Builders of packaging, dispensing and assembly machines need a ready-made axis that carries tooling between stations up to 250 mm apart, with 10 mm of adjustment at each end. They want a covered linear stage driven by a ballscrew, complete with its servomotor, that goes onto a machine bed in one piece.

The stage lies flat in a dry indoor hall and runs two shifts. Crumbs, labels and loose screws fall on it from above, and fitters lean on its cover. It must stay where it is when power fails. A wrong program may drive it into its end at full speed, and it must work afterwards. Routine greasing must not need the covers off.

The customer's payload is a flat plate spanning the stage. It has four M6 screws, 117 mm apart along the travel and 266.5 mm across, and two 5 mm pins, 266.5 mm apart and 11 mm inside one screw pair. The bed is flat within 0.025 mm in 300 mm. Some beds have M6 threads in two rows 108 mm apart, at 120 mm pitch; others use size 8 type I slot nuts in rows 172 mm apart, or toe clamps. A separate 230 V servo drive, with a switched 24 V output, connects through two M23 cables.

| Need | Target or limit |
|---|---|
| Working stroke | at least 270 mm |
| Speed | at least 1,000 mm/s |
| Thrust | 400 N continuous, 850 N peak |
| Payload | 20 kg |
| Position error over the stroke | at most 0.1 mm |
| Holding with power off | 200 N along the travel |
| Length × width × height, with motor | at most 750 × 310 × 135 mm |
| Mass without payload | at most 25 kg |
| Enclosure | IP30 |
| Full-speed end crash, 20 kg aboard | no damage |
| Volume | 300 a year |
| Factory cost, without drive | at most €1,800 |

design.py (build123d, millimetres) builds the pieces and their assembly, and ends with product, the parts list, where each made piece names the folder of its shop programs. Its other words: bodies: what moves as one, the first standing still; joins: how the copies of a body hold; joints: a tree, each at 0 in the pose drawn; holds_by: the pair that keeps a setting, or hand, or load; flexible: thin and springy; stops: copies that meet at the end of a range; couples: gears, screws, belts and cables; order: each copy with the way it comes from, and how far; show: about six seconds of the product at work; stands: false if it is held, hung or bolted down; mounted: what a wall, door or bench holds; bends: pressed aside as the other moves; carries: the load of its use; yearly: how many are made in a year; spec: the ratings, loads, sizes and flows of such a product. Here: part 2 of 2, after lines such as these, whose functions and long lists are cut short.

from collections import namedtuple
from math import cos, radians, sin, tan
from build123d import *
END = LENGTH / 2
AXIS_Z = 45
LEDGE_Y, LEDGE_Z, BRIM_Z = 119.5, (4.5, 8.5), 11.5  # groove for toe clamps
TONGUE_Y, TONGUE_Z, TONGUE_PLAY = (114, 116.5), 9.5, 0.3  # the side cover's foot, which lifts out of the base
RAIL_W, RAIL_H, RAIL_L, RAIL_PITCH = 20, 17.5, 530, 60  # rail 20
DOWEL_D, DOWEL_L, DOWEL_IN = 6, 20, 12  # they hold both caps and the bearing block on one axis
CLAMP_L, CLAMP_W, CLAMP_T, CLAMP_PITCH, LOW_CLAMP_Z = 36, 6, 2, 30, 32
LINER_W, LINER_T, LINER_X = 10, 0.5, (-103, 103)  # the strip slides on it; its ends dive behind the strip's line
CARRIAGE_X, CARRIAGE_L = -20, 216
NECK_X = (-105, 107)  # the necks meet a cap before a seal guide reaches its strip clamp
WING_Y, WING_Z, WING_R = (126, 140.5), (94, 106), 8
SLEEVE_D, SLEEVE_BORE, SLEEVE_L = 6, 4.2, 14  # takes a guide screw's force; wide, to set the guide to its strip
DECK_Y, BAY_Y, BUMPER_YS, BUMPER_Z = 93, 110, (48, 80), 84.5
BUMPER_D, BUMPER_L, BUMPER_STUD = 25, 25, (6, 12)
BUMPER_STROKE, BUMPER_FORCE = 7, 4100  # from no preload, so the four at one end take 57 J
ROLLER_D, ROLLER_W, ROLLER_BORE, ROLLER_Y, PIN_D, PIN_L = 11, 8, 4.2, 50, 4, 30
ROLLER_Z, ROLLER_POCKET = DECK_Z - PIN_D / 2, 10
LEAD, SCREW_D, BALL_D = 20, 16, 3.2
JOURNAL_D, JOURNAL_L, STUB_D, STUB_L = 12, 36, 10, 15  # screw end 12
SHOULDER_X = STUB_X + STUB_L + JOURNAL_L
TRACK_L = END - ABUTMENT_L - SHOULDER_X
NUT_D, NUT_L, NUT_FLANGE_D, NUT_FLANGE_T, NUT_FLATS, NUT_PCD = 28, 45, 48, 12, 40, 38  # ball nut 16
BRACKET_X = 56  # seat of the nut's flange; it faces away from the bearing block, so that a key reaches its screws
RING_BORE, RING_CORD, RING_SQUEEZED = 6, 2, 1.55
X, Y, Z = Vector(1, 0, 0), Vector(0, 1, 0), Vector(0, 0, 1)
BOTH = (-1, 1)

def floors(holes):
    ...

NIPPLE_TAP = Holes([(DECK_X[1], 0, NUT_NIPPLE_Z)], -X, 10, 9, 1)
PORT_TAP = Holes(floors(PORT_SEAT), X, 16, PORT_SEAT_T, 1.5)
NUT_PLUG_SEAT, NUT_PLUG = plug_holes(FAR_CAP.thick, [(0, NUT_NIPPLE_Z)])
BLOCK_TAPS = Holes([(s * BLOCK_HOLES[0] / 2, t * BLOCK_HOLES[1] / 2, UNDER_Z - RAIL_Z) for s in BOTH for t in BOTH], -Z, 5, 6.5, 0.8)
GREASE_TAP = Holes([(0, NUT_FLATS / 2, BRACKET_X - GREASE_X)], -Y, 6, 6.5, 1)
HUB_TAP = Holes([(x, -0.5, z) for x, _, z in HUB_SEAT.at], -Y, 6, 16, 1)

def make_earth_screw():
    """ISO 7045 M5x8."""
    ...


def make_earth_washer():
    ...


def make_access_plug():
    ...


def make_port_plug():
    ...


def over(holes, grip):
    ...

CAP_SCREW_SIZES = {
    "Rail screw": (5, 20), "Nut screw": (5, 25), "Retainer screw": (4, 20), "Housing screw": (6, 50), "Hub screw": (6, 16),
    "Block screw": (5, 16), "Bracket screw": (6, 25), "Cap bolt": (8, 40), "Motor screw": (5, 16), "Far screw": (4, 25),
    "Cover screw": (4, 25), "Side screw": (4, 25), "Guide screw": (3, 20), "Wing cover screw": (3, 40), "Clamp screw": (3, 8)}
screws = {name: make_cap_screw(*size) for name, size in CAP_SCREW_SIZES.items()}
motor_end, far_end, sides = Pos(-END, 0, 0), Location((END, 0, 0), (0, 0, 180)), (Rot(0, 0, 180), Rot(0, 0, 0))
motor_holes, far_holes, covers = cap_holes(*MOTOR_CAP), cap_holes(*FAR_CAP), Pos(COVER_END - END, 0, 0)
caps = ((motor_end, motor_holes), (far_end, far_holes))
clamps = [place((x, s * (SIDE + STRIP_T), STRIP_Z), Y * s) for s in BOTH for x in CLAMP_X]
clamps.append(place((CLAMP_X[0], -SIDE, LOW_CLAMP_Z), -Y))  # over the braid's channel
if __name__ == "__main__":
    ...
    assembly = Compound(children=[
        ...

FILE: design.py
        *[at * Pos(0, s * CLAMP_PITCH / 2, CLAMP_T) * screws["Clamp screw"] for at in clamps for s in BOTH],  # Clamp screw
        *[end * at * make_access_plug() for end, holes in caps for at in over(holes["plugs"], 0)],  # Access plug
        far_end * over(NUT_PLUG, 0)[0] * make_access_plug(),  # Access plug-5
        motor_end * over(PORT_TAP, 0)[0] * make_port_plug(),  # Port plug-1
        motor_end * over(motor_holes["earth -1"], 0)[0] * make_earth_washer(),  # Earth washer-1
        motor_end * over(motor_holes["earth -1"], 1)[0] * make_earth_screw(),  # Earth screw-1
    ])


def copies(name, last, first=1):
    return [f"{name}-{k}" for k in range(first, last + 1)]


def put(names, way, travel):
    return {"put": names, "from": way, "travel": travel}


def opposed(name, count, way, travel):
    """Two steps: the first half of the copies come from the minus side, the others from the plus side."""
    return put(copies(name, count // 2), -way, travel), put(copies(name, count, count // 2 + 1), way, travel)


def thread(male, d, pitch, start, end):
    return {"male": male, "d": d, "pitch": pitch, "from": [0, 0, start], "to": [0, 0, end]}


def tapped(holes):
    return [{"male": False, "d": holes.d, "pitch": holes.pitch, "from": mouth, "to": floor} for mouth, floor in zip(holes.at, floors(holes))]


def made(name, material, finish, **more):
    return {name: {"folder": name.lower().replace(" ", "_"), "material": material, "finish": finish, **more}}


AL6063, AL6061, ACETAL, SILVER, BLACK = "aluminium 6063-T6", "aluminium 6061-T6", "acetal (POM)", "anodised aluminium", "#1d1d1f paint"
GUIDE = f"profile rail guide, size 20, {RAIL_L} long, class H, with two preloaded square blocks"
BALL_SCREW = "rolled ball screw 16 x 20, C5, with preloaded flange nut and machined ends"
ANGULAR = "angular-contact ball bearing 7201, 12 x 32 x 10, sealed, matched for light preload"
COUPLING = "backlash-free jaw coupling size 19, short clamp hubs 10 and 11, 17 N m"  # the hubs grip 25 N m
BUMPER = f"polyurethane stop buffer {BUMPER_D} x {BUMPER_L}, 90 Shore A, with stud M6x{BUMPER_STUD[1]}"
# With the drag of nut, bearings, blocks and strips, 462 N of thrust takes 1.85 N m and 968 N takes 3.65.
MOTOR = "AC servo motor 230 V 620 W, 70 flange, 2 N m at stall, with thermostat, 24 V brake, absolute encoder and M23 sockets"
BRIGHT = ("Cap bolt", "Motor screw", "Side screw", "Far screw", "Clamp screw")
TRAVEL = [s * END - x - CARRIAGE_X for s, x in zip(BOTH, NECK_X)]  # past each end of the stroke: 5 free, then the bumpers' 7
STROKE = 300
SLEEVES = {guide: copies("Guide sleeve", 2 * k, 2 * k - 1)
           for k, guide in enumerate(("Left seal guide-1", "Right seal guide-1", "Right seal guide-2", "Left seal guide-2"), 1)}
TURN = -360 / LEAD  # degrees of the right-handed screw for 1 mm of travel

product = {
    "name": "Covered ballscrew linear stage",
    "yearly": 300,
    "pieces": {
        **made("Base", AL6063, SILVER),
        **made("Top cover", AL6063, SILVER),
        **made("Side cover", AL6063, SILVER),
        **made("Carriage", AL6061, SILVER),
        **made("Wing cover", AL6061, SILVER),
        **made("Motor cap", AL6061, BLACK),
        **made("Far cap", AL6061, BLACK),
        **made("Nut bracket", AL6061, "aluminium"),
        **made("Bearing block", AL6061, "aluminium"),
        **made("Bearing retainer", "structural steel S355", "blackened steel"),
        **made("Bearing spacer", "steel C45", "blackened steel"),
        **made("Left seal guide", ACETAL, "#e6e6e6 plastic"),
        **made("Right seal guide", ACETAL, "#e6e6e6 plastic"),
        **made("Cover roller", ACETAL, "black plastic"),
        **made("Grease bush", AL6061, "aluminium"),
        **made("Seal strip", "stainless spring steel 301", "stainless steel", flexible=True),  # rolled hard, so magnetic
        **made("Strip clamp", "stainless steel 304", "stainless steel"),
        "Rail": {"bought": GUIDE, "material": "steel", "finish": "steel", "grams": 1170},
        "Guide block": {"bought": GUIDE, "material": "steel", "finish": "steel", "grams": 300, "threads": tapped(BLOCK_TAPS)},
        "Ball screw": {"bought": BALL_SCREW, "material": "steel", "finish": "steel", "grams": 720,
                       "threads": [thread(True, SCREW_D, LEAD, 0, TRACK_L), thread(True, JOURNAL_D, 1, -JOURNAL_L, 14 - JOURNAL_L)]},
        "Ball nut": {"bought": BALL_SCREW, "material": "steel", "finish": "steel", "grams": 230,
                     "threads": [thread(False, SCREW_D, LEAD, -NUT_FLANGE_T, NUT_L), *tapped(GREASE_TAP)]},
        "Grease nipple": {"bought": "funnel grease nipple DIN 3405 M10x1", "material": "steel", "finish": "zinc steel", "grams": 7,
                          "threads": [thread(True, NIPPLE_TAP.d, NIPPLE_TAP.pitch, 0, -6)]},
        "Grease seal": {"bought": f"ORING {RING_BORE}x{RING_CORD}", "material": "rubber NBR"},
        "Fixed bearing inner": {"bought": ANGULAR, "material": "steel", "finish": "steel", "grams": 12},
        "Fixed bearing outer": {"bought": ANGULAR, "material": "steel", "finish": "steel", "grams": 24},
        "Far bearing inner": {"bought": "BEARING 6000"},
        "Far bearing outer": {"bought": "BEARING 6000"},
        "Locknut": {"bought": "self-locking bearing nut M12x1", "material": "steel", "finish": "blackened steel", "grams": 14,
                    "threads": [thread(False, JOURNAL_D, 1, 0, 8)]},
        "Circlip": {"bought": "circlip DIN 471 10x1", "material": "spring steel", "finish": "blackened steel", "flexible": True},
        "Motor hub": {"bought": COUPLING, "material": "aluminium", "finish": "aluminium", "grams": 60, "threads": tapped(HUB_TAP)},
        "Screw hub": {"bought": COUPLING, "material": "aluminium", "finish": "aluminium", "grams": 60, "threads": tapped(HUB_TAP)},
        "Spider": {"bought": COUPLING, "material": "rubber PU", "finish": "red plastic", "grams": 7},
        "Servo motor": {"bought": MOTOR, "material": "aluminium", "finish": "#2b2b2b paint", "grams": 1700},
        "Motor shaft": {"bought": MOTOR, "material": "steel", "finish": "steel", "grams": 40},
        "Power socket": {"bought": MOTOR, "material": "brass", "finish": "nickel", "inside": "#c8401e plastic", "grams": 25},
        "Feedback socket": {"bought": MOTOR, "material": "brass", "finish": "nickel", "inside": "#e8e4c0 plastic", "grams": 25},
        "Bumper": {"bought": BUMPER, "material": "rubber PU", "finish": "#d9a520 plastic", "grams": 24,
                   "threads": [thread(True, BUMPER_STUD[0], 1, 0, -BUMPER_STUD[1])]},
        "Ramp liner": {"bought": f"PTFE slideway liner {LINER_W} x {LINER_T}, etched back", "material": "PTFE slideway liner",
                       "finish": "grey plastic", "flexible": True},
        "Magnet strip": {"bought": "flexible ferrite magnet strip 5 x 2", "finish": "black plastic", "grams": 20,
                         "material": "ferrite magnet"},  # ferrite powder bound in rubber
        "Access plug": {"bought": "barbed blanking plug 15", "material": "LDPE", "finish": "#4a4a4a plastic", "flexible": True},
        "Port plug": {"bought": "slotted blanking plug M16x1.5", "material": "brass", "finish": "nickel", "grams": 15,
                      "threads": [thread(True, PORT_TAP.d, PORT_TAP.pitch, 0, -8)]},
        "Guide sleeve": {"bought": f"knurled compression limiter {SLEEVE_D} x {SLEEVE_BORE} x {SLEEVE_L}", "material": "steel",
                         "finish": "zinc steel"},
        "Dowel": {"bought": f"ISO2338 {DOWEL_D}x{DOWEL_L}"},
        "Roller pin": {"bought": f"ISO2338 {PIN_D}x{PIN_L}"},
        "Cap screw": {"bought": "ISO7380 M5x16", "finish": "blackened steel"},
        "Keeper screw": {"bought": "ISO7380 M5x8"},
        "Earth screw": {"bought": "ISO7045 M5x8", "finish": "#2f7d62 paint"},
        "Earth washer": {"bought": "serrated washer DIN 6798 A 5.3", "material": "spring steel", "finish": "zinc steel"},  # bites through the paint
        "Guide washer": {"bought": "ISO7089 M3"},
        "Motor washer": {"bought": "ISO7089 M5"},
        **{name: {"bought": f"ISO4762 M{d}x{length}", "finish": "zinc steel" if name in BRIGHT else "blackened steel"}
           for name, (d, length) in CAP_SCREW_SIZES.items()},
    },
    "bodies": {
        "frame": ["Base-1"],
        "carriage": ["Carriage-1", "Ball nut-1", "Grease nipple-1", "Nut bracket-1", *copies("Guide block", 4), *copies("Nut screw", 6),
                     *copies("Block screw", 16), *copies("Bracket screw", 4), *copies("Bumper", 8), "Grease bush-1", "Grease seal-1",
                     *copies("Roller pin", 2), *copies("Keeper screw", 4), *copies("Left seal guide", 2), *copies("Right seal guide", 2),
                     *copies("Wing cover", 2), *copies("Guide screw", 8), *copies("Guide washer", 8), *copies("Wing cover screw", 4),
                     *copies("Guide sleeve", 8), *copies("Ramp liner", 2)],
        "screw": ["Ball screw-1", "Motor shaft-1", "Motor hub-1", "Spider-1", "Screw hub-1", *copies("Hub screw", 2), "Locknut-1",
                  "Bearing spacer-1", *copies("Fixed bearing inner", 2), "Far bearing inner-1", "Circlip-1"],
        **{f"roller {k}": [f"Cover roller-{k}"] for k in (1, 2)},
    },
    "joins": [
        ["Motor hub-1", "Motor shaft-1", "clamp"], ["Screw hub-1", "Ball screw-1", "clamp"],
        *[[f"Strip clamp-{k}", f"Seal strip-{(k + 1) // 2}", "clamp"] for k in (1, 2, 3, 4)],
        ["Far bearing inner-1", "Ball screw-1", "press"],
        ["Ramp liner-1", "Carriage-1", "glue"], ["Ramp liner-2", "Carriage-1", "glue"],
        ["Magnet strip-1", "Side cover-1", "glue"], ["Magnet strip-2", "Side cover-2", "glue"],
        ["Magnet strip-3", "Top cover-1", "glue"], ["Magnet strip-4", "Top cover-1", "glue"],
        *[[f"Access plug-{k}", "Motor cap-1" if k < 3 else "Far cap-1", "press"] for k in (1, 2, 3, 4, 5)],
        *[[dowel, "Base-1", "press"] for dowel in copies("Dowel", 6)],
        *[[sleeve, guide, "press"] for guide, pair in SLEEVES.items() for sleeve in pair],
        ["Grease bush-1", "Carriage-1", "glue"],  # retaining compound, which seals it too
    ],
    "joints": [
        {"name": "motor", "type": "hinge", "on": "frame", "moves": "screw", "at": [SHOULDER_X, 0, AXIS_Z], "axis": X,
         "range": [TURN * mm for mm in TRAVEL[::-1]], "holds_by": ["Servo motor-1", "Motor shaft-1"]},  # the motor's brake
        {"name": "travel", "type": "slide", "on": "frame", "moves": "carriage", "at": [CARRIAGE_X, 0, AXIS_Z], "axis": X, "range": TRAVEL},
        *[{"name": f"roller {k}", "type": "hinge", "on": "carriage", "moves": f"roller {k}", "at": [CARRIAGE_X, s * ROLLER_Y, ROLLER_Z],
           "axis": Y} for k, s in enumerate(BOTH, 1)],  # they turn only while the cover is pressed onto them
    ],
    "couples": [{"follows": "travel", "drive": "motor", "ratio": 1 / TURN, "between": ["Ball nut-1", "Ball screw-1"]}],
    "stops": [
        {"joint": "travel", "at": TRAVEL[0], "between": ["Carriage-1", "Motor cap-1"]},
        {"joint": "travel", "at": TRAVEL[1], "between": ["Carriage-1", "Far cap-1"]},
    ],
    "bends": [*[[f"Seal strip-{k}", other] for k in (1, 2)
                for other in ("Carriage-1", f"Ramp liner-{k}", f"Left seal guide-{k}", f"Right seal guide-{k}")],
              *[[f"Bumper-{k}", "Motor cap-1" if k < 5 else "Far cap-1"] for k in range(1, 9)]],
    "order": [
        {"put": ["Base-1"]},
        *opposed("Dowel", 4, X, 20),
        put(copies("Dowel", 6, 5), Z, 20),
        put(copies("Rail", 2), Z, 30),
        put(copies("Rail screw", 18), Z, 40),
        {"group": "drive", "steps": [
            {"put": ["Ball screw-1", "Ball nut-1"]},
            put(["Nut bracket-1"], -X, 300),
            put(copies("Nut screw", 6), X, 30),
            put(["Bearing block-1"], -X, 90),
            put(["Fixed bearing inner-2", "Fixed bearing outer-2"], -X, 60),
            put(["Fixed bearing inner-1", "Fixed bearing outer-1"], -X, 60),
            put(["Bearing retainer-1"], -X, 50),
            put(copies("Retainer screw", 4), -X, 30),
            put(["Bearing spacer-1"], -X, 50),
            put(["Locknut-1"], -X, 40),
            put(["Far bearing inner-1", "Far bearing outer-1"], X, 20),
            put(["Circlip-1"], X, 10),
            put(["Screw hub-1", "Spider-1", "Motor hub-1"], -X, 30),
            put(["Hub screw-2"], Z, 30)]},
        put(["@drive"], Z, 80),
        put(copies("Housing screw", 4), Z, 70),
        put(copies("Guide block", 4), X, 420),
        {"group": "carriage", "steps": [
            {"put": ["Carriage-1"]},
            *opposed("Ramp liner", 2, Y, 20),
            *opposed("Bumper", 8, X, 35),
            put(["Grease nipple-1"], X, 30),
            put(["Grease bush-1"], -Z, 15),
            put(["Grease seal-1"], -Z, 10),
            *[step for k in (1, 2) for step in (
                {"group": f"roller {k}", "steps": [{"put": [f"Roller pin-{k}"]}, put([f"Cover roller-{k}"], Y, 30)]},
                put([f"@roller {k}"], Z, 20))],
            put(copies("Keeper screw", 4), Z, 20)]},
        put(["@carriage"], Z, 50),
        put(copies("Block screw", 16) + copies("Bracket screw", 4), Z, 50),
        put(["Motor cap-1"], -X, 30),
        put(copies("Cap bolt", 2) + copies("Cap screw", 2), -X, 50),
        put(["Servo motor-1", "Motor shaft-1", "Power socket-1", "Feedback socket-1"], -X, 50),
        *[{"put": [f"{name}-{k}" for k in pair], "path": [X * -26, Y * s * 30]}
          for name in ("Motor washer", "Motor screw") for s, pair in zip(BOTH, ((2, 3), (1, 4)))],
        put(["Hub screw-1"], Z, 30),
        put(["Far cap-1"], X, 30),
        put(copies("Cap bolt", 4, 3) + copies("Cap screw", 4, 3), X, 50),
        *[step for k, s in enumerate(BOTH, 1) for step in (
            {"group": f"side {k}", "steps": [{"put": [f"Side cover-{k}"]}, put([f"Magnet strip-{k}"], Y * s, 10)]},
            {"put": [f"@side {k}"], "path": [Z * (BRIM_Z - TONGUE_Z + 0.2), Y * s * 40]})],
        put(copies("Side screw", 2), -X, 45),
        put(["Far screw-2", "Far screw-4"], X, 30),
        {"group": "lid", "steps": [{"put": ["Top cover-1"]}, put(["Magnet strip-3"], -Y, 10), put(["Magnet strip-4"], Y, 10)]},
        put(["@lid"], Z, 40),
        put(copies("Cover screw", 2), -X, 45),
        put(["Far screw-1", "Far screw-3"], X, 30),
        *opposed("Seal strip", 2, Y, 30),
        *opposed("Wing cover", 2, Y, 30),
        put(copies("Wing cover screw", 4), -Z, 42),
        *[step for k, (guide, pair) in enumerate(SLEEVES.items(), 1) for step in (
            {"group": f"guide {k}", "steps": [{"put": [guide]}, put(pair, Z, 20)]},
            put([f"@guide {k}"], -Y if k < 3 else Y, 30))],
        put(copies("Guide washer", 8), -Z, 25),
        put(copies("Guide screw", 8), -Z, 45),
        *opposed("Strip clamp", 4, Y, 10),
        *opposed("Clamp screw", 8, Y, 15),
        put(["Strip clamp-5", "Earth washer-1"], -Y, 10),
        put(["Clamp screw-9", "Clamp screw-10", "Earth screw-1"], -Y, 15),
        put(["Port plug-1"], -X, 20),
        put(copies("Access plug", 2), -X, 20),
        put(copies("Access plug", 5, 3), X, 20),
    ],
    "show": [{"move": {"motor": TURN * mm}, "seconds": seconds}
             for mm, seconds in (((sum(TRAVEL) + STROKE) / 2, 1.7), ((sum(TRAVEL) - STROKE) / 2, 2.8), (0, 1.5))],
    "stands": False, "mounted": ["Base-1"],  # bolted or clamped to the machine's bed
    "carries": [{"on": ["Carriage-1"], "newtons": 223}],
    "spec": {
        "size": [671, 281, 121.5], "grams": 22000, "ip": 30,
        "volts": 230, "watts": 620,  # from a separate servo drive, which has the fuses and overload trip and reads the thermostat
        "work": [{"drive": "motor", "by": "motor", "out": "travel", "travel": STROKE, "newtons": 462, "rated": 2000}],
        "loads": [{"on": "Carriage-1", "newtons": 968, "way": X, "at": [CARRIAGE_X, 0, WING_Z[1]]}, {"joint": "motor", "newton_metres": 3.65},
                  *[{"on": name, "newtons": 2 * BUMPER_FORCE, "way": X * s, "at": [s * END, t * sum(BUMPER_YS) / 2, BUMPER_Z]}  # two bumpers, fully pressed
                    for s, name in zip(BOTH, ("Motor cap-1", "Far cap-1")) for t in BOTH]],
        "mates": [["Base-1", "slot I8"], ["Carriage-1", "M6"], ["Base-1", "rail bed 20"], ["Carriage-1", "square block 20 table"],
                  ["Nut bracket-1", "nut housing 16", [CARRIAGE_X + BRACKET_X, 0, AXIS_Z], X],
                  ["Bearing block-1", "housing seat 7201"], ["Far cap-1", "housing seat 6000"]],
    },
}
